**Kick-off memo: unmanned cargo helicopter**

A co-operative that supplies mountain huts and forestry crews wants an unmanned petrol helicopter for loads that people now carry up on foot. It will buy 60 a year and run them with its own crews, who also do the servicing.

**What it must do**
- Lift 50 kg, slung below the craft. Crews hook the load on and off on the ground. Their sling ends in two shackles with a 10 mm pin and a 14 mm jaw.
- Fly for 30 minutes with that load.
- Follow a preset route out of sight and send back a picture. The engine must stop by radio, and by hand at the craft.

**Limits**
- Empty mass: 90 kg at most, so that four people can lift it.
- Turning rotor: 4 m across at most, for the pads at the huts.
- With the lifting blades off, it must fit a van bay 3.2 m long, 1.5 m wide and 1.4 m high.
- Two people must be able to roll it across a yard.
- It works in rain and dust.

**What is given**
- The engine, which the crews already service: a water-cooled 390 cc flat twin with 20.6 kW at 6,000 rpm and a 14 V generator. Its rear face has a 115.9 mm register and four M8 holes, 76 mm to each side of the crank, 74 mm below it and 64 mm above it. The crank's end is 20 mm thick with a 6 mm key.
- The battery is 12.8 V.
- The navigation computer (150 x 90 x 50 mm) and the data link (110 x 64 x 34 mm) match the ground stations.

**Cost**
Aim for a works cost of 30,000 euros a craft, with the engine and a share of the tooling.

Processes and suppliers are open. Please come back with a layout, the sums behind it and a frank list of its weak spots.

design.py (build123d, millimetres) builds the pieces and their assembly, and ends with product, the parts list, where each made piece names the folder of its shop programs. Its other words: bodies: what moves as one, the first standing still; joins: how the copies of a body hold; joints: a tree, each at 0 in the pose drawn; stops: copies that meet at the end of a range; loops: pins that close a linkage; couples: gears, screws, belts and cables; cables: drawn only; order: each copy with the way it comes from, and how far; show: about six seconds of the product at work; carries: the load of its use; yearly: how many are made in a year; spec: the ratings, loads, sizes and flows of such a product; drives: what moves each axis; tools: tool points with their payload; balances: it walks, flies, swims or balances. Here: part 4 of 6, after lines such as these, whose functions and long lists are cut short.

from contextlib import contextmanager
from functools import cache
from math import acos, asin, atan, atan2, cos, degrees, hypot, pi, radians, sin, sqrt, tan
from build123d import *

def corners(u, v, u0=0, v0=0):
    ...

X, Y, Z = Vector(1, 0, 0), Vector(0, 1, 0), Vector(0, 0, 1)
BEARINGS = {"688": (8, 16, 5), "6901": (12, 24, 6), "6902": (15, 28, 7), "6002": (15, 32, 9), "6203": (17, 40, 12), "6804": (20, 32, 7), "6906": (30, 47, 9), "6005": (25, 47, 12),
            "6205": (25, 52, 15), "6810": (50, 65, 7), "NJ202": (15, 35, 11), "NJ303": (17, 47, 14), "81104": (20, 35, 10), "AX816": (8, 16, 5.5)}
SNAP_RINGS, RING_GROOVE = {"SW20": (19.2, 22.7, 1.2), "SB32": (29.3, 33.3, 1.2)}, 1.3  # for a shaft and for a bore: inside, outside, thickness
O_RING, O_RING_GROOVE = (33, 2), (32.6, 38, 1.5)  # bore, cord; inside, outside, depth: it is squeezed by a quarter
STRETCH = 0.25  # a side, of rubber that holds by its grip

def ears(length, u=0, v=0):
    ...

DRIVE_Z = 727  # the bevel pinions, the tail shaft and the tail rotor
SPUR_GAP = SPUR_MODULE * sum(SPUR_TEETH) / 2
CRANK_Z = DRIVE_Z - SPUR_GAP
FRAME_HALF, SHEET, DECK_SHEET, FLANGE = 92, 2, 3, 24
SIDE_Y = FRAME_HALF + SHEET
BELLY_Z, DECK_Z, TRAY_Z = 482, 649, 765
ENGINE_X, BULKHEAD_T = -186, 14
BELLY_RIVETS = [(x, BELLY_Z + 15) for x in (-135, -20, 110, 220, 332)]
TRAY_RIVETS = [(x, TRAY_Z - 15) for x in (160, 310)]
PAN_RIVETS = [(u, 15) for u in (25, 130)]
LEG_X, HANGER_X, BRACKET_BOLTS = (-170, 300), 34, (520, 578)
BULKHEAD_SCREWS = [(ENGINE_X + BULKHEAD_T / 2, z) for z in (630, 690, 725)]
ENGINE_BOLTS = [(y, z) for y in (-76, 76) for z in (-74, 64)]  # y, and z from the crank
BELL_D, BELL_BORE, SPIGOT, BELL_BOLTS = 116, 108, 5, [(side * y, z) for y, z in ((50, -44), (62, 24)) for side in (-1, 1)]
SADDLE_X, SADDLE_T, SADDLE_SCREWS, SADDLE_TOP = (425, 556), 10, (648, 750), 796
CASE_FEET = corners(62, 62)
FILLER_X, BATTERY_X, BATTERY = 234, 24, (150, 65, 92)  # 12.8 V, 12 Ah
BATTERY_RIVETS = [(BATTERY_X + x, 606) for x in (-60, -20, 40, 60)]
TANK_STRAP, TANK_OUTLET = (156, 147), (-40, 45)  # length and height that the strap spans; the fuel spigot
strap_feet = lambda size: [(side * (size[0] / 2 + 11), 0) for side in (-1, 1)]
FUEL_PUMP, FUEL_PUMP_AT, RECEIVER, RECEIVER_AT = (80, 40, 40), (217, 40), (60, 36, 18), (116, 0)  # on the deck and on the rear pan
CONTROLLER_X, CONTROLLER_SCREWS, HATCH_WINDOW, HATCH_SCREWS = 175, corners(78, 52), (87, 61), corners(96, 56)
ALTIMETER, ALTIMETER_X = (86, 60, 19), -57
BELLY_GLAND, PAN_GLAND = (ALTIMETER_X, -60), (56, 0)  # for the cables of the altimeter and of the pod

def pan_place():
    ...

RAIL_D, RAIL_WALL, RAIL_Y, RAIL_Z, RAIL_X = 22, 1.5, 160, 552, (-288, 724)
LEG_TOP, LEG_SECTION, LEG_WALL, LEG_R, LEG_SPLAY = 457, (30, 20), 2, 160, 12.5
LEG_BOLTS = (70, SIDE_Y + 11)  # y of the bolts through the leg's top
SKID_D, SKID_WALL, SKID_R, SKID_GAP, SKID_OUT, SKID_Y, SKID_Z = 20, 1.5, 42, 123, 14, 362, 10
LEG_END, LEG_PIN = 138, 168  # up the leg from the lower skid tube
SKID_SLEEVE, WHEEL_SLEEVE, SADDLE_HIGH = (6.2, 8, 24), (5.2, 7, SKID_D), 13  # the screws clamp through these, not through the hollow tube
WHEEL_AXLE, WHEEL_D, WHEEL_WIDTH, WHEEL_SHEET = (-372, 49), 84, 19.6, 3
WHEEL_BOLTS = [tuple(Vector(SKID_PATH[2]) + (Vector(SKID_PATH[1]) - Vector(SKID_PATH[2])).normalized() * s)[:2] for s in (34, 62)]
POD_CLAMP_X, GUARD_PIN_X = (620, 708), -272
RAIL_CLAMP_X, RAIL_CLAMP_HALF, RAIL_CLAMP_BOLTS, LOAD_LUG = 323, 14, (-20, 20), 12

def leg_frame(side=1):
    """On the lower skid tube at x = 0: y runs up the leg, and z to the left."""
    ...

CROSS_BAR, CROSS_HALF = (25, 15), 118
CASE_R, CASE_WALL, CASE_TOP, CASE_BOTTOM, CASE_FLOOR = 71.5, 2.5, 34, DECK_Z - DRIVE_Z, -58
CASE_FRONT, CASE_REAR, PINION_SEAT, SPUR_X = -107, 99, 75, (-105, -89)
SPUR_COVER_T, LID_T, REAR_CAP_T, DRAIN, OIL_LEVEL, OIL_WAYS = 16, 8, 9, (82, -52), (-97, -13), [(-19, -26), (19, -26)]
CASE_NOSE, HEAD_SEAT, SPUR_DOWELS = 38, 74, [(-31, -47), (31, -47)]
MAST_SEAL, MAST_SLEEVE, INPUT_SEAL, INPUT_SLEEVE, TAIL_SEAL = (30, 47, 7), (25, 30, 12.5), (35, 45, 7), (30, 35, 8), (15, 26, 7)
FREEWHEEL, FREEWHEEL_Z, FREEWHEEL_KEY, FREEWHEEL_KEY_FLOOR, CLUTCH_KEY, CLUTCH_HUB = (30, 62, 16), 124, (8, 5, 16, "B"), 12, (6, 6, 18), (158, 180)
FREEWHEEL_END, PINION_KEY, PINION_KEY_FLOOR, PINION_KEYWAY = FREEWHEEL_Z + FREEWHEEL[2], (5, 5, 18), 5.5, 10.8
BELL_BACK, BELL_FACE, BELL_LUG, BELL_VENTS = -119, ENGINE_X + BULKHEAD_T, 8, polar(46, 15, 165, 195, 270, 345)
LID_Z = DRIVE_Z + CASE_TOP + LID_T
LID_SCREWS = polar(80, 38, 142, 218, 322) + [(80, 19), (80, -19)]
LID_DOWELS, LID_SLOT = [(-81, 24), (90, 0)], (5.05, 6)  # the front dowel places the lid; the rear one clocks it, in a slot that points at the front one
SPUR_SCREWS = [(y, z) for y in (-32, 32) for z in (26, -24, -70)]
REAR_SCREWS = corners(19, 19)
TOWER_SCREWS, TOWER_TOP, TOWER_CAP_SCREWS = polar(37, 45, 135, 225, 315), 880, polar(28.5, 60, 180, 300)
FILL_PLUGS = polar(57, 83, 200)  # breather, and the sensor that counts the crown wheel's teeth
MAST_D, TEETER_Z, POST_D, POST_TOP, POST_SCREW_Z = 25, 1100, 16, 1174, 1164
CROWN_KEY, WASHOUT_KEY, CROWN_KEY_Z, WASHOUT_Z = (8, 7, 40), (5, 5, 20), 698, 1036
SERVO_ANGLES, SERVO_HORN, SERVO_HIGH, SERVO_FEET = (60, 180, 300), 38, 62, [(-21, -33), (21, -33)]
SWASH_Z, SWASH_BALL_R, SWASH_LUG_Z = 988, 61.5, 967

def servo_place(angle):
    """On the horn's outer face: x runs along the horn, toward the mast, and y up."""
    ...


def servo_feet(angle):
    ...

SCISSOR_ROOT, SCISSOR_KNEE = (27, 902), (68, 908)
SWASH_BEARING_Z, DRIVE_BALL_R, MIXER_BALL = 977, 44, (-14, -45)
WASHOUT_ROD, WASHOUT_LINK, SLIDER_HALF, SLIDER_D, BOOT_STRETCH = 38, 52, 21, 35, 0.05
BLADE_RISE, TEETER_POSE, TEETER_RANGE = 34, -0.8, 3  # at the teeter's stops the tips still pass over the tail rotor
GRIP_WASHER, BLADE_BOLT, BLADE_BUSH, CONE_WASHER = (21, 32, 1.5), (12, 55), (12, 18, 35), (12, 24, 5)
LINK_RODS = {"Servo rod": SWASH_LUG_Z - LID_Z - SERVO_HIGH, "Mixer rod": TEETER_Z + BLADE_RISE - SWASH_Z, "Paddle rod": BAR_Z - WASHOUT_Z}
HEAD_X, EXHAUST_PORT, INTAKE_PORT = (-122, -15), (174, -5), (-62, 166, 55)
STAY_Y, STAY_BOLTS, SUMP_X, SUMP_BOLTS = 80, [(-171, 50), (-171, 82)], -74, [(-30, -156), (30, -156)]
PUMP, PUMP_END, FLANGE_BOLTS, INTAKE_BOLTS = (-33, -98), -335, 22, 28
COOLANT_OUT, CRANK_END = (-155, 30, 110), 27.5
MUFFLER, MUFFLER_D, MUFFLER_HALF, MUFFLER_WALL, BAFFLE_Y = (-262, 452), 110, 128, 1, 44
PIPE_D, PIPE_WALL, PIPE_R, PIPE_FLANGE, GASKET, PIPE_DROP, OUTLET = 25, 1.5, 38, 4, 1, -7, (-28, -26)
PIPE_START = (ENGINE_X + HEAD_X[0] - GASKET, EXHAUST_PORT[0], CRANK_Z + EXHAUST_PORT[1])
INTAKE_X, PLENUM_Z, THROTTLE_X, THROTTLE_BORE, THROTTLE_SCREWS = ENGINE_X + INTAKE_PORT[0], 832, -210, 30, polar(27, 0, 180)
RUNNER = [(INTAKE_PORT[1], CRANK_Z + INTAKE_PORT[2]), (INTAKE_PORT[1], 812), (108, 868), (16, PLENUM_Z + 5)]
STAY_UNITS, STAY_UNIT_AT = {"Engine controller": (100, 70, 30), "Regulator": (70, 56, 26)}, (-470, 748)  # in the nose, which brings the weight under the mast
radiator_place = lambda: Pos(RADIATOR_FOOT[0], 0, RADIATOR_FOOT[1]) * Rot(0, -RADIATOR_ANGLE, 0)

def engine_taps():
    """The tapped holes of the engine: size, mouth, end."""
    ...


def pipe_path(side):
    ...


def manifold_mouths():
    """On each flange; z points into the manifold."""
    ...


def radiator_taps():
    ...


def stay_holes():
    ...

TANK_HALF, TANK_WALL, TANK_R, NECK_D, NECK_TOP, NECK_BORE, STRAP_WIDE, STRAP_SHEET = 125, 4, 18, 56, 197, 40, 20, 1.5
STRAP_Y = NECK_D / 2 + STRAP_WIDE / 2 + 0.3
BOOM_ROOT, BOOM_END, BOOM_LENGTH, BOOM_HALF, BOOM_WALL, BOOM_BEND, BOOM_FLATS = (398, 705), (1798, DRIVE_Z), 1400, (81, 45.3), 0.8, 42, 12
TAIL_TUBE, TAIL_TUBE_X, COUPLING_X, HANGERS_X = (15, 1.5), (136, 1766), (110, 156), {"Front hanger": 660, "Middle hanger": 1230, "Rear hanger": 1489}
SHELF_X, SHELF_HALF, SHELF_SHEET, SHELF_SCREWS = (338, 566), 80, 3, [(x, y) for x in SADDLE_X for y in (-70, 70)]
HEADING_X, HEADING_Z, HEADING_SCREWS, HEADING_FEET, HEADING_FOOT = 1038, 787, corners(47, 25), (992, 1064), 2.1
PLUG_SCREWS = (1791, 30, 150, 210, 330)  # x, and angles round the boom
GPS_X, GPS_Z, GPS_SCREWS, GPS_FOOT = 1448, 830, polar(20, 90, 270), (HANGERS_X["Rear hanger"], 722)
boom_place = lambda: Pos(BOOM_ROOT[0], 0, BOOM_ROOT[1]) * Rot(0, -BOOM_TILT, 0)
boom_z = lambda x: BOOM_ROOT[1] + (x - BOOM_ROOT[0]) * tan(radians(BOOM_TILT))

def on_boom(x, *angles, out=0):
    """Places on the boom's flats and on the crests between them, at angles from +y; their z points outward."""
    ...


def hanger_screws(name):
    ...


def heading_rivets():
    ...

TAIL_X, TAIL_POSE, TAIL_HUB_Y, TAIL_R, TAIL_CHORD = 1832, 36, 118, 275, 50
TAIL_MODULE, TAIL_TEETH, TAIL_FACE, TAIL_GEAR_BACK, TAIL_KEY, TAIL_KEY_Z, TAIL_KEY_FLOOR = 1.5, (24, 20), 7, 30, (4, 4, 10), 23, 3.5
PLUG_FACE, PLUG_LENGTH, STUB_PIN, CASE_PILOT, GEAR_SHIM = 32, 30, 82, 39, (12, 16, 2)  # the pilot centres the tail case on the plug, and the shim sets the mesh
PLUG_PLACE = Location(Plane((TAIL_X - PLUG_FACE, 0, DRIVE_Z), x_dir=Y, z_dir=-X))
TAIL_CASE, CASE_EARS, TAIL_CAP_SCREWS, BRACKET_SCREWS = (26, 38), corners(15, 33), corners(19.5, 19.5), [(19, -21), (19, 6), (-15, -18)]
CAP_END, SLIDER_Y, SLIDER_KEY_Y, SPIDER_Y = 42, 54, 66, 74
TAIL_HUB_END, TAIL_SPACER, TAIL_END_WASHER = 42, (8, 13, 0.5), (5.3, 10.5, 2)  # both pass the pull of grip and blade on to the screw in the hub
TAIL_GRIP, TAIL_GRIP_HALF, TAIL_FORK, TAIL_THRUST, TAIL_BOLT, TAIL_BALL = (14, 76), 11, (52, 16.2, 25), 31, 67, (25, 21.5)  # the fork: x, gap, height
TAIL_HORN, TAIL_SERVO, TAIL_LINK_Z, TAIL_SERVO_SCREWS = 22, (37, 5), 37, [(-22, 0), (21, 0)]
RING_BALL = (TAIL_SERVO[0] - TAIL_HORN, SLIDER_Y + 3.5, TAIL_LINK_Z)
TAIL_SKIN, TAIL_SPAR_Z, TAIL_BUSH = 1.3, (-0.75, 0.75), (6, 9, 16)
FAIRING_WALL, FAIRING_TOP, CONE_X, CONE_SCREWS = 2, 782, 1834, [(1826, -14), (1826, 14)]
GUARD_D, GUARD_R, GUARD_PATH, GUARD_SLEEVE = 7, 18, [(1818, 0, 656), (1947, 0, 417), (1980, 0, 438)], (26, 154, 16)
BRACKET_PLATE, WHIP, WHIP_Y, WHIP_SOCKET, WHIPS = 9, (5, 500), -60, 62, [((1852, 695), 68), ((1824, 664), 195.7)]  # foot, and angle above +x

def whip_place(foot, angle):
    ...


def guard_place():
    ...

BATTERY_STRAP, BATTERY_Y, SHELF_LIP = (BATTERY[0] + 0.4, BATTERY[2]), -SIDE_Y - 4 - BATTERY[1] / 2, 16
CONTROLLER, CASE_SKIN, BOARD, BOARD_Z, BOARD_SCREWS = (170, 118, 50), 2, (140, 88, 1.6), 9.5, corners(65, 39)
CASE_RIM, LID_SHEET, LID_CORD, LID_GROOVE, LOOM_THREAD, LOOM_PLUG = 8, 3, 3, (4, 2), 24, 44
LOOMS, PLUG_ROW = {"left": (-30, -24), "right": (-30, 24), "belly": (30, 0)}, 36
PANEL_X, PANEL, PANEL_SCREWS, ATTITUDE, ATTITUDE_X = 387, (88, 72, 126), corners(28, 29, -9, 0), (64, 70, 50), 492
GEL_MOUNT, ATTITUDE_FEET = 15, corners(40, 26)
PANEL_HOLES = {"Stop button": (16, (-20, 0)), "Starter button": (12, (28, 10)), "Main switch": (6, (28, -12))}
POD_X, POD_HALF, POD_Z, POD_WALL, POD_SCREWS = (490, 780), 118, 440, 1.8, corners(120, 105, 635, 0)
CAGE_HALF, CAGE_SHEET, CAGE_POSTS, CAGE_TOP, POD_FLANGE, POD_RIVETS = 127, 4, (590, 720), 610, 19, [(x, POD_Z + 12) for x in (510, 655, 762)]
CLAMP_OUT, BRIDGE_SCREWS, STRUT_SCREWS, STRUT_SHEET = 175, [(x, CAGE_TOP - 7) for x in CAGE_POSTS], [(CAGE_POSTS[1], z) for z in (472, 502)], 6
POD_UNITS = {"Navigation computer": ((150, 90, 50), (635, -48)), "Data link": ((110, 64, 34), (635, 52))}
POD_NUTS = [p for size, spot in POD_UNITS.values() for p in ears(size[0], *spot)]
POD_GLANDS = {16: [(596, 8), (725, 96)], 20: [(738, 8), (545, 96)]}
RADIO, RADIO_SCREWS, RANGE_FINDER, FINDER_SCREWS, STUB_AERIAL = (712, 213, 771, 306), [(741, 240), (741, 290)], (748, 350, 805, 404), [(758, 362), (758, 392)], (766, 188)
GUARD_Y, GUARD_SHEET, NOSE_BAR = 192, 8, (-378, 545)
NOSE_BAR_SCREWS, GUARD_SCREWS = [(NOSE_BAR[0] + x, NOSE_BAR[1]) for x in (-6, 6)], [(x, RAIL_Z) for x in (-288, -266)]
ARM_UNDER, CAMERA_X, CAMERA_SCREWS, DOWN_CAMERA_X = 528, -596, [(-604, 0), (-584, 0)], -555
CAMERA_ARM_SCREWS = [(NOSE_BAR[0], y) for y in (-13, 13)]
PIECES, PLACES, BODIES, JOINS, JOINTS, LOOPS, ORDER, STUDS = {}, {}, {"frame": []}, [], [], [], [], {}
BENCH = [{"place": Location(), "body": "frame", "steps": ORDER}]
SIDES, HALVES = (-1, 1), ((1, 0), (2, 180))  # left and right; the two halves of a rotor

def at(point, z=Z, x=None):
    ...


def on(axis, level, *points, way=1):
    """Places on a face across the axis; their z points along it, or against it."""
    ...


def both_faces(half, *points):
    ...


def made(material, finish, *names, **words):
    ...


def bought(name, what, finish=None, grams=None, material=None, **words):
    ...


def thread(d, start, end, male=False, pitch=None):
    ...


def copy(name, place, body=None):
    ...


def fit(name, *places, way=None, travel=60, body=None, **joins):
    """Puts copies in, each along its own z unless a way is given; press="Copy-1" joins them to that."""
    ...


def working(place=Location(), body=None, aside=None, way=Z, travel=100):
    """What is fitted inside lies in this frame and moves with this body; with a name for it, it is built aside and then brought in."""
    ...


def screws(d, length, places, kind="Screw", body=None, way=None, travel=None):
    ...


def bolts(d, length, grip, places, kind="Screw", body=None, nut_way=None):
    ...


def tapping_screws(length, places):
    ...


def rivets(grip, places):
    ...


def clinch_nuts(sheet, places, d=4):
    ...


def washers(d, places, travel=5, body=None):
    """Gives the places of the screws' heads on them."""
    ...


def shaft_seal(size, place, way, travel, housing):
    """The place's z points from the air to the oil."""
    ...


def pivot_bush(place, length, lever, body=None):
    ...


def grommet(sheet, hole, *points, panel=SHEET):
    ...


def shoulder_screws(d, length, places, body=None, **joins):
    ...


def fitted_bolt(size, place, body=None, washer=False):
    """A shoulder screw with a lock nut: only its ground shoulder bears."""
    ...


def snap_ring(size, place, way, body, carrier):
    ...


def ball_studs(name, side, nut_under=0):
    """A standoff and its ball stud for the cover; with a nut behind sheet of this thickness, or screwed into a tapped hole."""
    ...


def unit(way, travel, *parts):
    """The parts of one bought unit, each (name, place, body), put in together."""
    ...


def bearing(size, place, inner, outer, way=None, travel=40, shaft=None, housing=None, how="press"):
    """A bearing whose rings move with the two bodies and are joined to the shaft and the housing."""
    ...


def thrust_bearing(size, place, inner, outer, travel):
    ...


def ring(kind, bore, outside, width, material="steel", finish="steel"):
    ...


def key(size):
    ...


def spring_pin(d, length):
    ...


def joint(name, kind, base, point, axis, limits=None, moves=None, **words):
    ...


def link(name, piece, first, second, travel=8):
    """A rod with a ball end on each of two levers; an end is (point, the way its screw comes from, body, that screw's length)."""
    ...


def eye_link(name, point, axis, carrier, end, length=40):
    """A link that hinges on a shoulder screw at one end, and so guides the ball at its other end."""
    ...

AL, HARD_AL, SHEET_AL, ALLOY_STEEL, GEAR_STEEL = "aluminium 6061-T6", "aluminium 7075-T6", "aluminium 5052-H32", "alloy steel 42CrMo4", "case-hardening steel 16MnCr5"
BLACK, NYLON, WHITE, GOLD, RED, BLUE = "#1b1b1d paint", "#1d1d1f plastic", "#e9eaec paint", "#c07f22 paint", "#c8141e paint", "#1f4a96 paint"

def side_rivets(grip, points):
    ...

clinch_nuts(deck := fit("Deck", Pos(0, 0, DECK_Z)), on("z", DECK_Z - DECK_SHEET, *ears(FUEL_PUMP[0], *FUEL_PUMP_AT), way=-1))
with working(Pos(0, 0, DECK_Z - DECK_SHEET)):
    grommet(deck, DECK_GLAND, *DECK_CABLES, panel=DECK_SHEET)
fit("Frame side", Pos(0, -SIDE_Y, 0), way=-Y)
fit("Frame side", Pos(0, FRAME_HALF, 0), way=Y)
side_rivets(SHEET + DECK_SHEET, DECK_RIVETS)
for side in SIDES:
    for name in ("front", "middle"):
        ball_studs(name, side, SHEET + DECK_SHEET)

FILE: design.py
with working(aside="transmission", travel=200):
    case = fit("Gear case", Pos(0, 0, DRIVE_Z))
    shaft_seal(MAST_SEAL, Pos(0, 0, DRIVE_Z + CASE_FLOOR + 5 - MAST_SEAL[2]), Z, 110, case)
    fit(bought("Drain plug", "magnetic drain plug M10 with sealing ring", "brass", material="brass", threads=[thread(10, (0, 0, 0), (0, 0, -10), True)]), *on("x", DRAIN[0], (0, DRIVE_Z + DRAIN[1])), travel=30)
    fit(bought("Level plug", "oil level sight plug M10 with sealing ring", "brass", material="brass", threads=[thread(10, (0, 0, 0), (0, 0, -8), True)]),
        *on("y", CASE_NOSE, (OIL_LEVEL[0], DRIVE_Z + OIL_LEVEL[1])), travel=15)
    fit(bought("Dowel 6x16", "ISO2338 6x16"), *on("x", CASE_FRONT + 8, *[(y, DRIVE_Z + z) for y, z in SPUR_DOWELS], way=-1), travel=20, press=case)
    with working(body="mast", aside="mast", travel=150):
        mast = fit("Mast")
        fit(key(CROWN_KEY), Pos(MAST_D / 2 - 4, 0, CROWN_KEY_Z), way=X, press=mast)
        fit("Crown wheel", Pos(0, 0, DRIVE_Z), way=-Z, travel=100, press=mast)
        fit(ring("Hardened sleeve", *MAST_SLEEVE), Pos(0, 0, DECK_Z + 15), way=-Z, press=mast)
    bearing("6205", Pos(0, 0, DECK_Z), "mast", "frame", -Z, 40, mast, case)
    fit(bought("Lock nut M20", "ISO10511 M20x1.5"), at((0, 0, DECK_Z), -Z), body="mast")
    with working(at((0, 0, DRIVE_Z), -X, Z)):  # z runs forward
        with working(body="drive pinion", aside="drive pinion", travel=70):
            gear = fit("Drive pinion", Rot(180, 0, 0))
            bearing("NJ303", Pos(0, 0, HEAD_SEAT), "drive pinion", "frame", Z, 50, gear, case)
            wheel_z = HEAD_SEAT + BEARINGS["NJ303"][2]
            for _, angle in HALVES:
                with working(Rot(0, 0, angle)):
                    fit(key(PINION_KEY), Pos(PINION_KEY_FLOOR, 0, (wheel_z - CASE_FRONT) / 2), way=X, press=gear)
            fit("Spur wheel", Pos(0, 0, wheel_z), press=gear)
        with working(Pos(-SPUR_GAP, 0, 0), "input shaft", "input shaft", travel=40):
            shaft = fit("Input shaft")
            bearing("6002", Pos(0, 0, 78), "input shaft", "frame", -Z, 20, shaft, case)
        with working(aside="spur cover", travel=45):
            cover = fit("Spur cover", Rot(0, 90, 0))
            bearing("NJ202", Pos(0, 0, -CASE_FRONT), "drive pinion", "frame", -Z, 20, gear, cover)
            bearing("6906", Pos(-SPUR_GAP, 0, -CASE_FRONT), "input shaft", "frame", -Z, 20, shaft, cover)
        fit(ring("Hardened sleeve", *INPUT_SLEEVE), Pos(-SPUR_GAP, 0, FREEWHEEL_Z - INPUT_SLEEVE[2]), travel=70, body="input shaft", press=shaft)
        shaft_seal(INPUT_SEAL, at((-SPUR_GAP, 0, SPUR_COVER_T - CASE_FRONT), -Z), Z, 70, cover)
    screws(5, 20, on("x", CASE_FRONT - SPUR_COVER_T + 5.5, *[(y, DRIVE_Z + z) for y, z in SPUR_SCREWS], way=-1), travel=80)
    with working(at((0, 0, CRANK_Z), -X, Z), "input shaft"):
        fit(key(FREEWHEEL_KEY), Pos(FREEWHEEL_KEY_FLOOR, 0, FREEWHEEL_Z + FREEWHEEL[2] / 2), way=[X * 8, Z * 60])
        with working(aside="clutch drum", travel=60):
            fit("Freewheel", Pos(0, 0, FREEWHEEL_Z), way=-Z, press=[fit("Clutch drum"), shaft])
        fit(ring("End washer", 6.4, 36, 2), Pos(0, 0, FREEWHEEL_END))
        screws(6, 12, [Pos(0, 0, FREEWHEEL_END + 2)], "Button screw", travel=55)
    with working(at((0, 0, DRIVE_Z), X, Z)):
        with working(body="tail shaft", aside="tail pinion", travel=70):
            tail_pinion = fit("Tail pinion", Rot(180, 0, 0))
            for z in (PINION_SEAT, PINION_SEAT + 12):
                bearing("6203", Pos(0, 0, z), "tail shaft", "frame", Z, 50, tail_pinion, case)
        shaft_seal(TAIL_SEAL, at((0, 0, CASE_REAR + REAR_CAP_T), -Z), Z, 30, fit("Rear cap", Pos(0, 0, CASE_REAR)))
        screws(4, 16, on("z", CASE_REAR + REAR_CAP_T, *REAR_SCREWS))
    fit(bought("Dowel 5x16", "ISO2338 5x16"), *on("z", LID_Z - 16, *LID_DOWELS), press=case)
    lid = fit("Gear lid", Pos(0, 0, LID_Z - LID_T), travel=430)
    screws(4, 16, on("z", LID_Z - 4.4, *LID_SCREWS))
    for (name, what), point in zip((("Breather", "filler plug with breather M10"), ("Speed sensor", "Hall gear tooth sensor M10, 12 V")), FILL_PLUGS):
        fit(bought(name, what, "brass", material="brass", threads=[thread(10, (0, 0, 0), (0, 0, -LID_T), True)]), Pos(*point, LID_Z))
    tower = fit("Mast tower", travel=430)
    for point in TOWER_SCREWS:
        screws(5, 12, on("z", LID_Z + 6, point), way=[Z * 20, Vector(point) * 3])
    bearing("6005", Pos(0, 0, TOWER_TOP - 12), "mast", "frame", Z, 320, mast, tower)
    fit("Tower cap", Pos(0, 0, TOWER_TOP), travel=310)
    screws(4, 12, on("z", TOWER_TOP + 5, *TOWER_CAP_SCREWS))
screws(6, 16, on("z", DECK_Z - DECK_SHEET, *CASE_FEET, way=-1))
joint("main rotor", "hinge", "frame", (0, 0, DRIVE_Z), -Z, moves="mast")
joint("drive pinion", "hinge", "frame", (-PINION_SEAT, 0, DRIVE_Z), X)
joint("input shaft", "hinge", "frame", (CASE_FRONT, 0, CRANK_Z), X)
joint("tail shaft", "hinge", "frame", (PINION_SEAT, 0, DRIVE_Z), X)


# ---------------------------------------------------------------- assembly: belly with the controller, rails and landing gear
made(HARD_AL, BLACK, "Leg", "Cross bar")
made(AL, "aluminium", "Skid saddle", "Rail clamp")
made(AL, BLACK, "Leg bracket", "Load hanger", "Leg extension", "Rail", "Nose bar", "Muffler guard", "Guard block", "Cage side", "Radio strut", "Aerial arm")
made(AL, GOLD, "Skid", "Wheel bracket")
made("PA12", NYLON, "Wheel", "Camera arm", "Pod clamp", "Pod bridge")
made(SHEET_AL, BLACK, "Hatch", "Battery shelf", "Battery strap", "Tank strap", "Sensor shelf", "Pod tray", "Controller lid")
turned_to = lambda side: Rot(0, 0, 90 - 90 * side)  # from the right side to this side


def box_unit(name, what, size, grams, place, through=0):
    """A sealed unit, screwed down by its ears into clinch nuts, or bolted through a sheet of this thickness."""
    with working(place):
        fit(bought(name, what, NYLON, grams, "aluminium"), travel=30)
        bolts(4, 12, 3 + through, on("z", 3, *ears(size[0]))) if through else screws(4, 8, on("z", 3, *ears(size[0])))


made("PA12", NYLON, "Controller case")
made("FR4", "green plastic", "Controller board")
with working(Pos(0, 0, BELLY_Z), aside="belly", way=-Z, travel=40):
    grommet(belly := fit("Belly"), 12, BELLY_GLAND)
    clinch_nuts(belly, on("z", SHEET, *[(CONTROLLER_X + x, y) for x, y in HATCH_SCREWS]))
    box_unit("Altimeter", "laser altimeter 12 V 2 W", ALTIMETER, 120, Pos(ALTIMETER_X, 0, 0) * Rot(180, 0, 0), SHEET)
side_rivets(2 * SHEET, BELLY_RIVETS)
with working(Pos(CONTROLLER_X, 0, BELLY_Z)):
    with working(aside="controller", way=-Z, travel=110):
        fit("Hatch")
        fit("Controller case")
        tapping_screws(13, on("z", -SHEET, *CONTROLLER_SCREWS, way=-1))
        fit("Controller board", Pos(0, 0, BOARD_Z))
        tapping_screws(9.5, on("z", BOARD_Z + BOARD[2], *BOARD_SCREWS))
        fit(bought("Lid seal", f"closed-cell EPDM sponge cord {LID_CORD} mm, joined to a ring", "black rubber", 2, "foam EPDM"), Pos(0, 0, CONTROLLER[2] - LID_GROOVE[1] / 2), travel=10)
        with working(Pos(0, 0, CONTROLLER[2]), aside="controller lid", travel=30):
            fit("Controller lid")
            socket = bought("Loom socket", "sealed circular connector M24, IP67, with power and signal contacts", NYLON, 35, "PA6", threads=[thread(LOOM_THREAD, (0, 0, 0), (0, 0, -17), True, 1.5)])
            fit(socket, *on("z", LID_SHEET, *LOOMS.values()), travel=20)
            fit(bought(f"Thin nut M{LOOM_THREAD}", f"ISO4035 M{LOOM_THREAD}x1.5"), *on("z", 0, *LOOMS.values(), way=-1), travel=16)
        tapping_screws(13, on("z", CONTROLLER[2] + LID_SHEET, *CONTROLLER_SCREWS))
    screws(4, 8, on("z", -SHEET, *HATCH_SCREWS, way=-1), "Button screw")
with working(pan_place(), aside="rear pan", way=-Z, travel=40):
    grommet(fit("Rear pan"), 40, PAN_GLAND)
    box_unit("Receiver", "radio control receiver 73 MHz, 12 V 1 W", RECEIVER, 50, Pos(*RECEIVER_AT, SHEET) * Rot(0, 0, 90), SHEET)
side_rivets(2 * SHEET, [(p.X, p.Z) for u, v in PAN_RIVETS for p in [(pan_place() * Pos(u, 0, v)).position]])

for side in SIDES:
    for x, name in ((LEG_X[0], "Leg bracket"), (HANGER_X, "Load hanger"), (LEG_X[1], "Leg bracket")):
        with working(Pos(x, side * SIDE_Y, 0) * turned_to(side)):
            fit(name, way=Y, travel=20)
            bolts(6, 25, 12 + SHEET, on("y", 12, *[(0, z) for z in BRACKET_BOLTS]))
    rail = fit("Rail", Pos(0, side * RAIL_Y, RAIL_Z), way=X, travel=620)
    screws(5, 35, on("z", RAIL_Z + 15, *[(x, side * RAIL_Y) for x in (*LEG_X, HANGER_X)]))
    fit("Guard block", Pos(0, side * RAIL_Y, RAIL_Z) * Rot(90 - 90 * side, 0, 0), way=-X, travel=40)
    bolts(5, 40, 30, on("z", RAIL_Z + 15, (GUARD_PIN_X, side * RAIL_Y)))
    with working(Pos(RAIL_CLAMP_X, side * RAIL_Y, RAIL_Z) * turned_to(side)):
        fit("Rail clamp", way=X * side, travel=420, clamp=rail)
        bolts(4, 35, 2 * RAIL_CLAMP_HALF, on("y", RAIL_CLAMP_HALF, *[(0, z) for z in RAIL_CLAMP_BOLTS]))
    fit("Pod clamp", Pos(sum(POD_CLAMP_X) / 2, side * RAIL_Y, RAIL_Z) * turned_to(side), way=X, travel=130)
    fit(bought("Rail plug", "tube end plug for round tube 22 x 1.5", NYLON, material="HDPE"), at((RAIL_X[1], side * RAIL_Y, RAIL_Z), X), travel=15, press=rail)

with working(aside="landing gear", way=-Z, travel=20):
    for x in LEG_X:
        with working(Pos(x, 0, 0)):
            fit("Cross bar", Pos(0, 0, LEG_TOP - LEG_SECTION[1] / 2))
            for side in SIDES:
                fit("Leg", turned_to(side), way=Y * side, travel=70)
            bolts(6, 30, LEG_SECTION[1], on("z", LEG_TOP, (0, -LEG_BOLTS[0]), (0, LEG_BOLTS[0])), "Button screw")
    eye = bought("Tie-down eye", "eye bolt with collar M5 x 12, eye 10", "blackened steel", material="steel", threads=[thread(5, (0, 0, 0), (0, 0, -12), True)])
    fit(eye, at((LEG_X[1] + CROSS_BAR[0] / 2, 0, LEG_TOP - LEG_SECTION[1] / 2), X, Z), travel=15)
    for side in SIDES:
        with working(leg_frame(side)):
            inward = [Pos(x, 0, 0) * Rot(0, 90 - 90 * side, 0) for x in LEG_X]
            with working(aside=f"skid {side + 2}", way=-Y, travel=70):
                fit("Skid")
                fit("Leg extension", *inward, travel=15)
                outward = [place * Pos(0, y, 0) * Rot(0, 180, 0) for place in inward for y in (0, SKID_GAP)]
                fit("Skid saddle", *outward, travel=15)
                fit(ring("Spacer", *SKID_SLEEVE), *[place * Pos(0, 0, SADDLE_HIGH - SKID_SLEEVE[2]) for place in outward], travel=26)
                screws(6, 35, [place * Pos(0, 0, SADDLE_HIGH) for place in outward], "Button screw")
                wheel, fork, grip = f"wheel {(side + 3) // 2}", (SKID_D + WHEEL_SHEET) / 2, SKID_D + 2 * WHEEL_SHEET
                fit(ring("Spacer", *WHEEL_SLEEVE), *on("z", -SKID_D / 2, *WHEEL_BOLTS), travel=25)
                fit("Wheel bracket", Pos(0, 0, fork), way=Z, travel=10)
                with working(Pos(*WHEEL_AXLE), aside=wheel, way=-Z, travel=30):
                    fit("Wheel", body=wheel)
                    fit(ring("Spacer", 6.2, 8, SKID_D), Pos(0, 0, -SKID_D / 2), travel=25)
                    joint(wheel, "hinge", "frame", (0, 0, 0), Z)
                fit("Wheel bracket", Pos(0, 0, -fork), way=-Z, travel=10)
                bolts(5, 35, grip, on("z", -side * grip / 2, *WHEEL_BOLTS, way=-side), "Button screw")
                bolts(6, 35, grip, on("z", -side * grip / 2, WHEEL_AXLE, way=-side), "Button screw")
            bolts(6, 30, LEG_SECTION[1], [place * at((0, LEG_PIN, SKID_OUT - LEG_SECTION[1] / 2), -Z) for place in inward], "Button screw")
screws(8, 40, on("z", LEG_TOP - LEG_SECTION[1], *[(x, side * LEG_BOLTS[1]) for x in LEG_X for side in SIDES], way=-1))

# ---------------------------------------------------------------- assembly: engine, exhaust, intake and radiator
made("stainless steel 304", "stainless steel", "Muffler shell", "Left muffler end", "Right muffler end", "Muffler baffle", "Muffler hanger", "Left pipe", "Right pipe", "Tail pipe", "Pipe flange")
made("PA12", NYLON, "Intake manifold")
made("mild steel S235", BLACK, "Radiator stay", "Trim weight")
ENGINE = "water-cooled four-stroke flat twin petrol engine (combustion motor), 390 cc, 20.6 kW at 6000 rpm, with injection, starter and 14 V 30 A generator"
THROTTLE = "throttle body 30 mm with 12 V servo, which its own return spring shuts when the servo is dead"
bought("Engine", ENGINE, "aluminium", 22500, "aluminium", threads=[thread(*tap) for tap in engine_taps()])  # with intake, exhaust and cooling an estimated 27 kg
bought("Crankshaft", ENGINE, "steel", 400, "steel", threads=[thread(8, (CRANK_END, 0, 0), (CRANK_END - 20, 0, 0))])
bought("Clutch shoes", "centrifugal clutch 98 mm, three lined shoes", "steel", 650, "steel")
bought("Throttle body", THROTTLE, "aluminium", 260, "aluminium")
bought("Butterfly", THROTTLE, "brass", 13, "brass")
bought("Air cleaner", "foam air cleaner 84 x 40 with hose clamp, for a 38 mm neck", "black rubber", 70, "rubber")
bought("Radiator", "brazed aluminium radiator 360 x 160 x 32 with 1.1 bar cap, filled", BLACK, 1500, "aluminium", threads=[thread(*tap) for tap in radiator_taps()])

with working(aside="power unit", way=-X, travel=150):
    with working(Pos(ENGINE_X, 0, CRANK_Z)):
        _, crank = unit(X, 0, ("Engine", Location()), ("Crankshaft", Location(), "crankshaft"))
        joint("crankshaft", "hinge", "frame", (0, 0, 0), X)
        with working(at((-ENGINE_X, 0, 0), -X, Z), "crankshaft"):
            fit(key(CLUTCH_KEY), Pos(6.5, 0, sum(CLUTCH_HUB) / 2), way=X, travel=10, press=crank)
            fit("Clutch shoes", way=-Z, press=crank)
            fit(ring("End washer", 8.4, 26, 2), at((0, 0, CLUTCH_HUB[0]), -Z))
            screws(8, 16, [at((0, 0, CLUTCH_HUB[0] - 2), -Z)])
        fit("Engine bulkhead", way=X)
        screws(8, 30, on("x", BULKHEAD_T, *ENGINE_BOLTS))
    with working(aside="exhaust", way=-X, travel=150):  # TIG welded under argon
        with working(Pos(MUFFLER[0], 0, MUFFLER[1])):
            shell = fit("Muffler shell")
            for side, name in ((-1, "Left"), (1, "Right")):
                fit("Muffler baffle", Pos(0, side * BAFFLE_Y, 0), way=Y * side, travel=100, weld=shell)
            ends = [fit(f"{name} muffler end", Pos(0, side * (MUFFLER_HALF - 3), 0), way=Y * side, weld=shell) for side, name in ((-1, "Left"), (1, "Right"))]
            fit("Tail pipe", Pos(OUTLET[0], 0, OUTLET[1]), way=Y, travel=130, weld=ends[1])
            fit("Muffler hanger", Pos(ENGINE_X + SUMP_X - MUFFLER[0], 0, MUFFLER_D / 2), weld=shell)
        for side, name, end in zip(SIDES, ("Left pipe", "Right pipe"), ends):
            pipe = fit(name, way=Y * side, weld=end)
            fit("Pipe flange", at(pipe_path(side)[0], -X, Y), way=X, travel=10, weld=pipe)
    for side in SIDES:
        fit(bought("Exhaust gasket", "exhaust gasket, graphite on steel, bore 22, holes 44 apart", "steel", material="steel"), at(pipe_path(side)[0], X, Y), way=Z, travel=45)
    screws(6, 16, on("x", PIPE_START[0] - PIPE_FLANGE, *[(side * PIPE_START[1] + way * FLANGE_BOLTS, PIPE_START[2]) for side, way in corners(1, 1)], way=-1))
    screws(6, 12, on("x", ENGINE_X + SUMP_X - 2, *[(y, CRANK_Z + z) for y, z in SUMP_BOLTS], way=-1))
    with working(aside="intake"):
        fit("Intake manifold")
        fit(bought("O ring", "ORING {}x{}".format(*O_RING), "black rubber", material="rubber FKM"), *[place * Pos(0, 0, O_RING_GROOVE[2] / 2) * Rot(180, 0, 0) for place in manifold_mouths()], travel=5)
    fit(ring("Spacer", 6.2, 8, 8), *on("z", RUNNER[0][1], *corners(INTAKE_BOLTS, INTAKE_PORT[1], INTAKE_X)), travel=10)
    screws(6, 20, washers(6, on("z", RUNNER[0][1] + 8, *corners(INTAKE_BOLTS, INTAKE_PORT[1], INTAKE_X))))
    with working(Pos(THROTTLE_X, 0, PLENUM_Z)):
        throttle, _ = unit(X, 30, ("Throttle body", Location()), ("Butterfly", Pos(22, 0, 0), "throttle"))
        joint("throttle", "hinge", "frame", (22, 0, 0), Z, [0, 80])
        tapping_screws(13, on("x", 4, *THROTTLE_SCREWS))
        fit("Air cleaner", at((42, 0, 0), X), clamp=throttle)
    with working(aside="radiator", travel=120):
        fit("Radiator", radiator_place())
        for side in SIDES:
            fit("Radiator stay", Pos(0, side * (STAY_Y + 1.5), 0), way=Y * side, travel=10)
            screws(6, 12, on("y", side * (STAY_Y + 3), *stay_holes()[:2], way=side))
            ball_studs("nose", side)
        for side, (name, size), (what, grams) in zip(SIDES, STAY_UNITS.items(), (("electronic control box for injection and ignition, 12 V 3 A", 280), ("rectifier and regulator 14 V 30 A", 300))):
            box_unit(name, what, size, grams, at((STAY_UNIT_AT[0], side * (STAY_Y + 3), STAY_UNIT_AT[1]), Y * side, X * side), 3)
    for side in SIDES:
        screws(6, 16, on("y", side * (STAY_Y + 3), *stay_holes()[2:], way=side))
for y, z in BELL_BOLTS:
    screws(6, 20, on("x", BELL_FACE + BELL_LUG, (y, CRANK_Z + z)), way=[X * 22, Y * (72 * y / abs(y) - y), Z * 200])
screws(6, 16, both_faces(SIDE_Y, *BULKHEAD_SCREWS))

for side in SIDES:
    fit("Muffler guard", Pos(0, side * (GUARD_Y + GUARD_SHEET / 2), 0), way=Y * side, travel=20)
screws(5, 16, both_faces(GUARD_Y + GUARD_SHEET, *GUARD_SCREWS), "Button screw")
fit("Nose bar", Pos(NOSE_BAR[0], 0, NOSE_BAR[1]), way=-X, travel=50)
screws(5, 16, both_faces(GUARD_Y + GUARD_SHEET, *NOSE_BAR_SCREWS), "Button screw")
with working(aside="camera arm", way=-Z, travel=40):
    fit("Camera arm")
    top = lambda *points: [thread(4, (x, y, 0), (x, y, -9)) for x, y in points]
    fit(bought("Camera", "forward camera on a damped foot, 12 V 3 W", NYLON, 110, "aluminium", threads=top(*[(x - CAMERA_X, y) for x, y in CAMERA_SCREWS])), Pos(CAMERA_X, 0, ARM_UNDER), way=-Z)
    fit(bought("Down camera", "downward ball camera, 12 V 2 W", NYLON, 40, "aluminium", threads=top((0, 0))), Pos(DOWN_CAMERA_X, 0, ARM_UNDER), way=-Z)
    screws(4, 12, on("z", ARM_UNDER + 4, *CAMERA_SCREWS, (DOWN_CAMERA_X, 0)))
screws(4, 16, washers(4, on("z", ARM_UNDER, *CAMERA_ARM_SCREWS, way=-1)))

# ---------------------------------------------------------------- assembly: electrics and fuel
made("PA12", NYLON, "Switch panel")
made("HDPE", "#e8e4d4 plastic", "Fuel tank")
box_unit("Fuel pump", "fuel pump 12 V 2 A, 3 bar, with filter", FUEL_PUMP, 260, Pos(*FUEL_PUMP_AT, DECK_Z))

with working(Pos(BATTERY_X, BATTERY_Y, DECK_Z + SHEET), aside="battery", way=-Y, travel=100):
    clinch_nuts(fit("Battery shelf", Pos(0, -SIDE_Y - BATTERY_Y, 0)), on("z", -SHEET, *strap_feet(BATTERY_STRAP), way=-1))
    fit(bought("Battery", "lithium-ion battery 12.8 V 12 Ah with protection circuit, thermistor and terminal fuses of 100 A and 40 A", NYLON, 1300, "ABS"))
    fit("Battery strap", travel=110)
    screws(4, 8, on("z", STRAP_SHEET, *strap_feet(BATTERY_STRAP)))
rivets(2 * SHEET, on("y", -SIDE_Y - SHEET, *BATTERY_RIVETS, way=-1))

fit(bought("Shaft coupling", "elastic coupling 32 x 46 with clamp hubs, bores 15", "aluminium", 90, "aluminium"), at((COUPLING_X[0], 0, DRIVE_Z), X), body="tail shaft", clamp=[tail_pinion, "Tail shaft-1"])
with working(Pos(0, 0, TRAY_Z), aside="tank tray", travel=40):
    clinch_nuts(fit("Tank tray"), on("z", -SHEET, *[(FILLER_X + x, side * STRAP_Y) for x, _ in strap_feet(TANK_STRAP) for side in SIDES], way=-1))
side_rivets(2 * SHEET, TRAY_RIVETS)
with working(Pos(FILLER_X, 0, TRAY_Z)):
    with working(aside="tank", travel=30):
        tank = fit("Fuel tank")
        fit(bought("Fuel outlet", "tank spigot 8 mm with NBR grommet", "black rubber", 5, "rubber NBR"), Pos(*TANK_OUTLET), way=-Z, travel=12, press=tank)
    fit("Tank strap", Pos(0, -STRAP_Y, 0), Pos(0, STRAP_Y, 0), travel=200)
    screws(4, 8, on("z", STRAP_SHEET, *[(x, side * STRAP_Y) for x, _ in strap_feet(TANK_STRAP) for side in SIDES]))
    fit(bought("Fuel cap", "vented fuel cap with expanding NBR plug, 40 mm", NYLON, 45, "rubber NBR"), Pos(0, 0, NECK_TOP), travel=20, press=tank)

# ---------------------------------------------------------------- assembly: boom and tail
made(SHEET_AL, WHITE, "Boom")
made(AL, "aluminium", "Front saddle", "Rear saddle", "Tail shaft", "Boom plug")
made(AL, BLACK, "Tail case", "Tail cap")
made(HARD_AL, BLACK, "Pitch ring")
made("brass C360", "brass", "Tail slider")
made(HARD_AL, GOLD, "Tail grip")
made(ALLOY_STEEL, "blackened steel", "Stub shaft", "Output shaft", "Tail hub")
made("bakelite", BLACK, "Inner tail shell", "Outer tail shell")
made("stainless spring steel 301", "stainless steel", "Tail spar")
made(ALLOY_STEEL, BLACK, "Tail guard")
made("PA12", NYLON, *HANGERS_X, "Heading mount", "Antenna mount", "Tail bracket")
made("PA12", BLUE, "Tail fairing", "Tail cone")
made("PA12", RED, "Fin")
TAIL_SERVO_KIND = "sealed brushless servo 12 V 2 A, 2.5 N m, contactless output sensor"
bought("Tail servo", TAIL_SERVO_KIND, NYLON, 85, "aluminium")

bought("Tail horn", TAIL_SERVO_KIND, BLACK, 8, "aluminium", threads=[thread(4, (TAIL_HORN, 0, 0), (TAIL_HORN, 0, -6))])
DRIVING_GEAR, DRIVEN_GEAR = (bought(f"Tail gear {teeth}", f"case-hardened Zerol bevel gear, module 1.5, z {teeth}, bore 12 with keyway", "steel", material="steel") for teeth in TAIL_TEETH)  # they run in grease
bought("Stud M4x25", "ROD M4x25", "blackened steel")
TAIL_PLACE = Pos(TAIL_X, 0, DRIVE_Z)
ROTOR_PLACE = at((0, 0, 0), Y, (sin(radians(TAIL_POSE)), 0, cos(radians(TAIL_POSE))))  # x runs along the upper blade
STUB_PLACE = at((0, 0, 0), -X, Z) * Rot(0, 0, 180 / TAIL_TEETH[0])

with working(aside="boom", way=X, travel=450):
    boom = fit("Boom", boom_place())
    for name, x in zip(("Front saddle", "Rear saddle"), SADDLE_X):
        fit(name, Pos(x, 0, 0), way=[(BOOM_END[0] - x + 20, 0, BOOM_END[1] - boom_z(x))], glue=boom)
        screws(4, 10, [place * Rot(180, 0, 0) for place in on_boom(x, 0, 180, out=-BOOM_WALL)], "Button screw")
    with working(aside="tail drive", way=[-boom_place().x_axis.direction * 1700]):
        shaft = fit("Tail shaft", Pos(0, 0, DRIVE_Z) * Rot(-180 / TAIL_TEETH[0], 0, 0), body="tail shaft")
        for name, x in HANGERS_X.items():
            with working(aside=name, way=X, travel=TAIL_TUBE_X[1] - x + 10):
                inner, _ = bearing("6902", at((x - 3, 0, DRIVE_Z), X), "tail shaft", "frame", housing=fit(name), how="glue")
                JOINS.append([inner, shaft, "glue"])
        with working(TAIL_PLACE * STUB_PLACE, "tail shaft"):
            stub = fit("Stub shaft", way=-Z, glue=shaft)
            fit(spring_pin(4, 16), at((0, -8, STUB_PIN), Y), travel=20, press=[stub, shaft])
        with working(PLUG_PLACE, aside="boom plug", way=-Z, travel=60):
            plug = fit("Boom plug")
            for z, way in ((0, -Z), (PLUG_LENGTH - 6, Z)):
                bearing("6901", Pos(0, 0, z), "tail shaft", "frame", way, 10, stub, plug)
        with working(TAIL_PLACE * STUB_PLACE, "tail shaft"):
            fit(ring("Shim", *GEAR_SHIM), Pos(0, 0, TAIL_GEAR_BACK), way=-Z, travel=25)
            fit(key(TAIL_KEY), Pos(TAIL_KEY_FLOOR, 0, TAIL_KEY_Z), way=X, travel=10, press=stub)
            fit(DRIVING_GEAR, Rot(180, 0, 0), travel=25, press=stub)
    screws(4, 8, on_boom(*PLUG_SCREWS), "Button screw")
    tapping_screws(13, [place for name in HANGERS_X for place in hanger_screws(name)])
    fit("Heading mount", glue=boom)
    rivets(round(HEADING_FOOT + BOOM_WALL), heading_rivets())
    fit(bought("Heading sensor", "magnetic heading sensor 12 V 1 W", NYLON, 90, "ABS"), Pos(HEADING_X, 0, HEADING_Z))
    tapping_screws(13, on("z", HEADING_Z + 3, *[(HEADING_X + x, y) for x, y in HEADING_SCREWS]))
    with working(aside="antenna", way=[(100, 0, 0), (0, 0, 120)]):
        fit("Antenna mount", glue=boom)
        with working(Pos(GPS_X, 0, GPS_Z)):
            fit(bought("Satellite antenna", "satellite positioning antenna, 70 mm", "white plastic", 110, "ASA", threads=[thread(4, (*p, 0), (*p, 8)) for p in GPS_SCREWS]))
            screws(4, 12, on("z", -5, *GPS_SCREWS, way=-1))
    tapping_screws(19, both_faces(63, (GPS_FOOT[0], boom_z(GPS_FOOT[0]))))
    fairing = fit("Tail fairing", way=[boom_place().x_axis.direction * 350], glue=boom)

    with working(TAIL_PLACE):
        with working(aside="tail gearbox", way=X, travel=40):
            tail_case = fit("Tail case")
            with working(ROTOR_PLACE, "tail rotor"):
                with working(aside="output shaft", travel=70):
                    output = fit("Output shaft")
                    fit(key(TAIL_KEY), Pos(TAIL_KEY_FLOOR, 0, -TAIL_KEY_Z), way=X, travel=10, press=output)
                    fit(DRIVEN_GEAR, way=-Z, travel=30, press=output)
                    bearing("6901", Pos(0, 0, -TAIL_GEAR_BACK - 6), "tail rotor", "frame", -Z, 10, output, tail_case)
                    bearing("6901", Pos(0, 0, CAP_END - 8), "tail rotor", "frame", Z, 100, output, "Tail cap-1")
                joint("tail rotor", "hinge", "frame", (0, 0, 0), Z)
            fit("Tail cap", at((0, 0, 0), Y, X), travel=110)
            screws(4, 14, on("y", TAIL_CASE[0] + 5, *TAIL_CAP_SCREWS))
        screws(4, 16, on("x", 6 - PLUG_FACE, *CASE_EARS), travel=90)
        fit("Tail bracket", TAIL_PLACE.inverse(), way=X, travel=80)
        screws(4, 16, on("z", -TAIL_CASE[0] - BRACKET_PLATE, *BRACKET_SCREWS, way=-1), travel=60)
        unit(X, 30, ("Tail servo", Location()), ("Tail horn", at((*TAIL_SERVO, TAIL_LINK_Z - 3), Z, -X), "tail servo"))
        screws(3, 8, on("x", TAIL_CASE[0] + 3, *TAIL_SERVO_SCREWS))
        joint("tail servo", "hinge", "frame", (*TAIL_SERVO, TAIL_LINK_Z), Z, [-10, 20])  # the blades turn as far as the horn
        fit(key(TAIL_KEY), ROTOR_PLACE * Pos(TAIL_KEY_FLOOR, 0, SLIDER_KEY_Y), way=ROTOR_PLACE.x_axis.direction, travel=10, body="tail rotor", press=output)
        with working(aside="tail slider", way=Y, travel=90):
            slider = fit("Tail slider", ROTOR_PLACE, body="tail slider")
            with working(aside="pitch ring", way=-Y, travel=16):
                pitch_ring = fit("Pitch ring", body="pitch ring")
                bearing("6804", ROTOR_PLACE * Pos(0, 0, SLIDER_Y), "tail slider", "pitch ring", Y, 12, slider, pitch_ring)
                snap_ring("SB32", ROTOR_PLACE * Pos(0, 0, SLIDER_Y + 7), Y, "pitch ring", pitch_ring)
            snap_ring("SW20", ROTOR_PLACE * Pos(0, 0, SLIDER_Y - SNAP_RINGS["SW20"][2]), -Y, "tail slider", slider)
        joint("tail slider", "slide", "tail rotor", (0, SLIDER_Y, 0), Y)
        joint("pitch ring", "hinge", "tail slider", (0, SLIDER_Y, 0), Y)
        eye_link("tail servo link", (RING_BALL[0], TAIL_SERVO[1], TAIL_LINK_Z), Z, "tail servo", (RING_BALL, Z, "pitch ring", 20))
        with working(ROTOR_PLACE * Pos(0, 0, TAIL_HUB_Y), "tail rotor"):
            tail_hub = fit("Tail hub", at((0, 0, 0), X, Z), way=Z, travel=30)
            fit(spring_pin(4, 20), at((0, -10, 0), Y), travel=25, press=[tail_hub, output])
            for k, angle in HALVES:
                with working(Rot(0, 0, angle), f"tail grip {k}"):
                    with working(aside=f"tail grip {k}", way=X, travel=35):
                        grip = fit("Tail grip")
                        inner, _ = bearing("688", at((TAIL_GRIP[0], 0, 0), X), "tail rotor", f"tail grip {k}", -X, 10, housing=grip)
                        JOINS.append([inner, tail_hub, "glue"])
                        thrust_bearing("AX816", at((TAIL_THRUST, 0, 0), X), "tail rotor", f"tail grip {k}", 50)
                        fit(ring("Shim", *TAIL_SPACER), at((TAIL_THRUST + BEARINGS["AX816"][2], 0, 0), X), travel=45, body="tail rotor")
                        bearing("688", at((TAIL_HUB_END - 5, 0, 0), X), "tail rotor", f"tail grip {k}", X, 45, housing=grip, how="glue")
                    fit(ring("Hardened washer", *TAIL_END_WASHER), at((TAIL_HUB_END, 0, 0), X), travel=40, body="tail rotor")
                    screws(5, 12, [at((TAIL_HUB_END + TAIL_END_WASHER[2], 0, 0), X)], body="tail rotor", travel=50)
                    joint(f"tail pitch {k}", "hinge", "tail rotor", (TAIL_THRUST, 0, 0), X, moves=f"tail grip {k}")
                    link(f"tail link {k}", "Stud M4x25", ((*TAIL_BALL, SPIDER_Y - TAIL_HUB_Y), Y, "tail slider", 20), ((*TAIL_BALL, 0), Y, f"tail grip {k}", 20))
                    with working(Rot(180, 0, 0), aside=f"tail blade {k}", way=X, travel=30):
                        spar = fit("Tail spar")
                        fit(ring("Blade bush", *TAIL_BUSH), Pos(TAIL_BOLT, 0, -TAIL_BUSH[2] / 2), travel=20, press=spar)
                        fit("Inner tail shell", travel=20, glue=[spar, fit("Outer tail shell", way=-Z, travel=20, glue=spar)])
                    fitted_bolt((TAIL_BUSH[0], TAIL_FORK[2]), Pos(TAIL_BOLT, 0, TAIL_FORK[2] / 2), washer=True)
    fit("Tail cone", way=X, travel=70)
    tapping_screws(9.5, on("z", FAIRING_TOP, *CONE_SCREWS))
    fit("Fin", at((0, 0, 0), Y, Z), way=Z, travel=10, glue=fairing)
    with working(aside="tail guard", way=guard_place().z_axis.direction, travel=40):
        guard = fit("Tail guard", glue="Tail bracket-1")
        sleeve = fit(ring("Rubber sleeve", GUARD_D - 2 * STRETCH, GUARD_SLEEVE[2], GUARD_SLEEVE[1], "rubber", "black rubber"), guard_place() * Pos(0, 0, GUARD_SLEEVE[0]), way=-guard_place().z_axis.direction, travel=190, press=guard)
        for z in (GUARD_SLEEVE[0] + 8, sum(GUARD_SLEEVE[:2]) - 10):
            JOINS.append([tie := copy(bought("Cable tie", "cable tie 3.6 x 100", NYLON, 1, "PA6", flexible=True), guard_place() * Pos(0, 0, z)), sleeve, "tie"])
            BENCH[-1]["steps"].append({"put": [tie], "in_place": "tied"})
    for whip in WHIPS:
        with working(whip_place(*whip) * Pos(0, 0, WHIP_SOCKET - 30)):
            aerial = fit(bought("Whip aerial", "glass fibre whip aerial, 73 MHz", "white plastic", 16, "glass"), travel=35, glue="Tail bracket-1")
            fit(bought("Aerial tip", "rubber end cap 5 mm", "black rubber", 3, "rubber"), Pos(0, 0, WHIP[1] - 24), travel=30, press=aerial)
screws(5, 12, both_faces(SIDE_Y, *[(x, z) for x in SADDLE_X for z in SADDLE_SCREWS]))
for side in SIDES:
    ball_studs("rear", side, SHEET)

with working(Pos(0, 0, SADDLE_TOP), aside="sensor shelf", travel=20):
    with working(Pos(PANEL_X, 0, SHELF_SHEET)):
        fit("Switch panel")
        for name, what, pitch, way in (("Stop button", "latching stop button 16 mm, 12 V 10 A", 1, 1), ("Starter button", "sealed push button 12 mm, 12 V 5 A", 0.75, 1), ("Main switch", "sealed toggle switch 12 V 15 A", 0.75, -1)):
            d, point = PANEL_HOLES[name]
            fit(bought(name, what, NYLON, material="PA6", threads=[thread(d, (0, 0, 0), (0, 0, -14 if way > 0 else 6), True, pitch)]), Pos(*point, PANEL[2]), way=Z * way, travel=30 if way > 0 else 150)
            fit(bought(f"Thin nut M{d}", f"ISO4035 M{d}x{pitch}"), *on("z", PANEL[2] - CASE_SKIN * (way > 0), point, way=-way), travel=130 if way > 0 else 20)
    feet = [(ATTITUDE_X + x, y) for x, y in ATTITUDE_FEET]
    clinch_nuts(fit("Sensor shelf", way=-Z), on("z", 0, *feet, way=-1))
    tapping_screws(13, on("z", 0, *[(PANEL_X + x, y) for x, y in PANEL_SCREWS], way=-1))
    fit(bought("Gel mount", "silicone gel vibration mount 15 x 15, stud and thread M4, 10 Hz under 80 g", "black rubber", 5, "silicone",
               threads=[thread(4, (0, 0, 0), (0, 0, -10), True), thread(4, (0, 0, GEL_MOUNT), (0, 0, GEL_MOUNT - 6))]), *on("z", SHELF_SHEET, *feet), travel=12)
    fit(bought("Attitude sensor", "attitude sensor with three gyros and three accelerometers, RS-485, 12 V 4 W", NYLON, 320, "aluminium"), Pos(ATTITUDE_X, 0, SHELF_SHEET + GEL_MOUNT), travel=30)
    screws(4, 8, on("z", SHELF_SHEET + GEL_MOUNT + 3, *feet))
screws(4, 12, on("z", SADDLE_TOP + SHELF_SHEET, *SHELF_SCREWS))

# ---------------------------------------------------------------- assembly: pod
made("PA12", WHITE, "Pod shell")
CAGE_OUT = CAGE_HALF + CAGE_SHEET
with working(aside="pod", way=-Z, travel=200):
    with working(Pos(0, 0, POD_Z)):
        clinch_nuts(tray := fit("Pod tray"), on("z", 0, *POD_NUTS, way=-1))
        for hole, points in POD_GLANDS.items():
            grommet(tray, hole, *points)
    for side in SIDES:
        cage = fit("Cage side", Pos(0, side * (CAGE_HALF + CAGE_SHEET / 2), 0), way=Y * side, travel=10)
        clinch_nuts(cage, on("y", side * CAGE_HALF, *[(x, RAIL_Z) for x in POD_CLAMP_X], *STRUT_SCREWS, way=-side), 5)
        rivets(SHEET + CAGE_SHEET, on("y", side * CAGE_OUT, *POD_RIVETS, way=side))
    for name, what, grams in (("Navigation computer", "navigation computer 12 V 15 W", 900), ("Data link", "data link modem with two video inputs, which also feeds the cameras, 12 V 10 W", 380)):
        size, (x, y) = POD_UNITS[name]
        box_unit(name, what, size, grams, Pos(x, y, POD_Z + SHEET))
    fit("Pod shell", travel=180)
    tapping_screws(13, on("z", POD_Z, *POD_SCREWS, way=-1))
    fit("Pod bridge", travel=30)
tapping_screws(16, both_faces(CAGE_OUT, *BRIDGE_SCREWS))
screws(5, 50, both_faces(CLAMP_OUT, *[(x, RAIL_Z) for x in POD_CLAMP_X]))
taps_along_y = lambda points, depth: [thread(4, (x, 0, z), (x, depth, z)) for x, z in points]
with working(Pos(0, CAGE_OUT, 0), aside="radio", way=[Y * 5, -Z * 100]):
    fit("Radio strut")
    fit(bought("Radio", "telemetry radio 12 V 5 W with aerial", NYLON, 260, "aluminium", threads=taps_along_y(RADIO_SCREWS, 9)), Pos(0, STRUT_SHEET, 0), way=Y)
    screws(4, 12, on("y", 0, *RADIO_SCREWS, way=-1))
    fit(bought("Range finder", "radar range finder 12 V 3 W", "white plastic", 130, "ASA", threads=taps_along_y(FINDER_SCREWS, -9)), way=-Y)
    screws(4, 12, on("y", STRUT_SHEET, *FINDER_SCREWS))
with working(Pos(0, -CAGE_OUT, 0), aside="stub aerial", way=-Y):
    fit("Aerial arm")
    fit(bought("Stub aerial", "stub aerial 920 MHz", NYLON, 15, "ABS", threads=taps_along_y([(0, 0)], 9)), Pos(STUB_AERIAL[0], 0, STUB_AERIAL[1]), way=Y)
    screws(4, 12, on("y", -STRUT_SHEET, STUB_AERIAL, way=-1))
screws(5, 12, both_faces(CAGE_OUT + STRUT_SHEET, *STRUT_SCREWS))


# ---------------------------------------------------------------- assembly: servos, swashplate, hub, stabiliser and links
made(HARD_AL, BLACK, "Lower swash ring", "Upper swash ring", "Scissor arm", "Washout arm", "Hub", "Blade grip", "Pitch arm", "Mixing lever", "Stabiliser yoke", "Seesaw", "Paddle arm", "Bar sleeve")
made(GEAR_STEEL, "steel", "Spindle")
made("brass C360", BLACK, "Washout slider")
made("stainless steel 304", BLACK, "Stabiliser bar", *LINK_RODS)
made("PA12", NYLON, "Paddle")
made("FR4", WHITE, "Upper blade shell", "Lower blade shell")  # glass cloth and epoxy, laid by hand
made("foam", "white plastic", "Blade core")
made(HARD_AL, "aluminium", "Blade spar")
SWASH_SERVO = "sealed brushless servo 12 V 4 A, 8 N m, contactless output sensor"
bought("Swash servo", SWASH_SERVO, NYLON, 260, "aluminium")
bought("Swash horn", SWASH_SERVO, BLACK, 20, "aluminium", threads=[thread(3, (SERVO_HORN, 0, 0), (SERVO_HORN, 0, -6))])
for name in ("Swash ball", "Swash race"):
    bought(name, "polymer spherical bearing KGLM-25, 25 x 42 x 20", NYLON, material="PA6")
bought("Mast boot", "rubber bellows 25 x 24", "black rubber", material="rubber")
bought("Slider boot", "rubber bellows 35 x 17", "black rubber", material="rubber")
bought("Cone washer", "hardened cone washer {} x {} x {}".format(*CONE_WASHER), "blackened steel", material="steel")
bought("Grease nipple", "grease nipple DIN 71412 A M6", "steel", material="steel", threads=[thread(6, (0, 0, 0), (0, 0, -5.5), True)])
bought("Stud M4x40", "ROD M4x40", "blackened steel")
HUB_PLACE, TEETER_ENDS = Pos(0, 0, TEETER_Z) * Rot(0, TEETER_POSE, 0), [side * TEETER_RANGE - TEETER_POSE for side in SIDES]

for k, angle in enumerate(SERVO_ANGLES, 1):
    unit(Z, 40, ("Swash servo", servo_place(angle)), ("Swash horn", servo_place(angle), f"servo {k}"))
    screws(4, 10, on("z", LID_Z + 4, *servo_feet(angle)))
    joint(f"servo {k}", "hinge", "frame", servo_place(angle).position, servo_place(angle).z_axis.direction, [-22, 34])  # collective -2 to 12 degrees, and 8 of cyclic on top
with working(Pos(0, 0, SWASH_Z), aside="swashplate", travel=230):
    lower = fit("Lower swash ring", body="lower swash")
    _, race = unit(Z, 30, ("Swash ball", Location(), "swash ball"), ("Swash race", Location(), "lower swash"))
    JOINS.append([race, lower, "glue"])
    bearing("6810", Pos(0, 0, SWASH_BEARING_Z - SWASH_Z), "lower swash", "upper swash", Z, 30, lower, "Upper swash ring-1", "glue")
    fit("Upper swash ring", body="upper swash", travel=30)
    joint("collective", "slide", "frame", (0, 0, 0), Z, moves="swash ball")
    joint("cyclic", "ball", "swash ball", (0, 0, 0), Z, moves="lower swash")
    joint("upper swash", "hinge", "lower swash", (0, 0, 0), -Z)
for k, angle in enumerate(SERVO_ANGLES, 1):
    with working(Rot(0, 0, angle)):
        link(f"servo rod {k}", "Servo rod", ((SWASH_BALL_R, 0, LID_Z + SERVO_HIGH), Y, f"servo {k}", 16), ((SWASH_BALL_R, 0, SWASH_LUG_Z), X, "lower swash", 20))
root, knee = (Vector(x, 0, z) for x, z in (SCISSOR_ROOT, SCISSOR_KNEE))
pivot_bush(at(root - Y * 4, -Y), 8, fit("Scissor arm", at(root - Y * 3.05, -Y, knee - root), body="scissor", travel=15), "scissor")
shoulder_screws(5, 10, [at(root - Y * 13, -Y)])
joint("scissor", "hinge", "frame", root, Y)
eye_link("scissor link", knee, Y, "scissor", ((SWASH_BALL_R, 0, SWASH_LUG_Z), X, "lower swash", 20), 50)

fit(key(WASHOUT_KEY), Pos(MAST_D / 2 - 3, 0, WASHOUT_Z), way=X, travel=10, body="mast", press=mast)
with working(Pos(0, 0, WASHOUT_Z), "washout slider", "washout slider", travel=170):
    fit("Slider boot", Pos(0, 0, -14), way=-Z, travel=12, press=fit("Washout slider"))
joint("washout slider", "slide", "mast", (0, 0, WASHOUT_Z), Z)
fit("Mast boot", Pos(0, 0, 1060), body="mast", travel=120, press=mast)
for k, angle in HALVES:
    with working(Pos(0, 0, WASHOUT_Z) * Rot(0, 0, angle)):
        pivot_bush(*on("y", -SLIDER_HALF - 1, way=-1), 8, fit("Washout arm", way=-Y, travel=30, body=f"washout arm {k}"), f"washout arm {k}")
        shoulder_screws(5, 10, on("y", -SLIDER_HALF - 10, way=-1), "washout slider")
        joint(f"washout arm {k}", "hinge", "washout slider", (0, -SLIDER_HALF, 0), Y)
        eye_link(f"drive link {k}", (WASHOUT_LINK, 0, 0), Y, f"washout arm {k}", ((DRIVE_BALL_R, 0, SWASH_Z - WASHOUT_Z), X, "upper swash", 20))
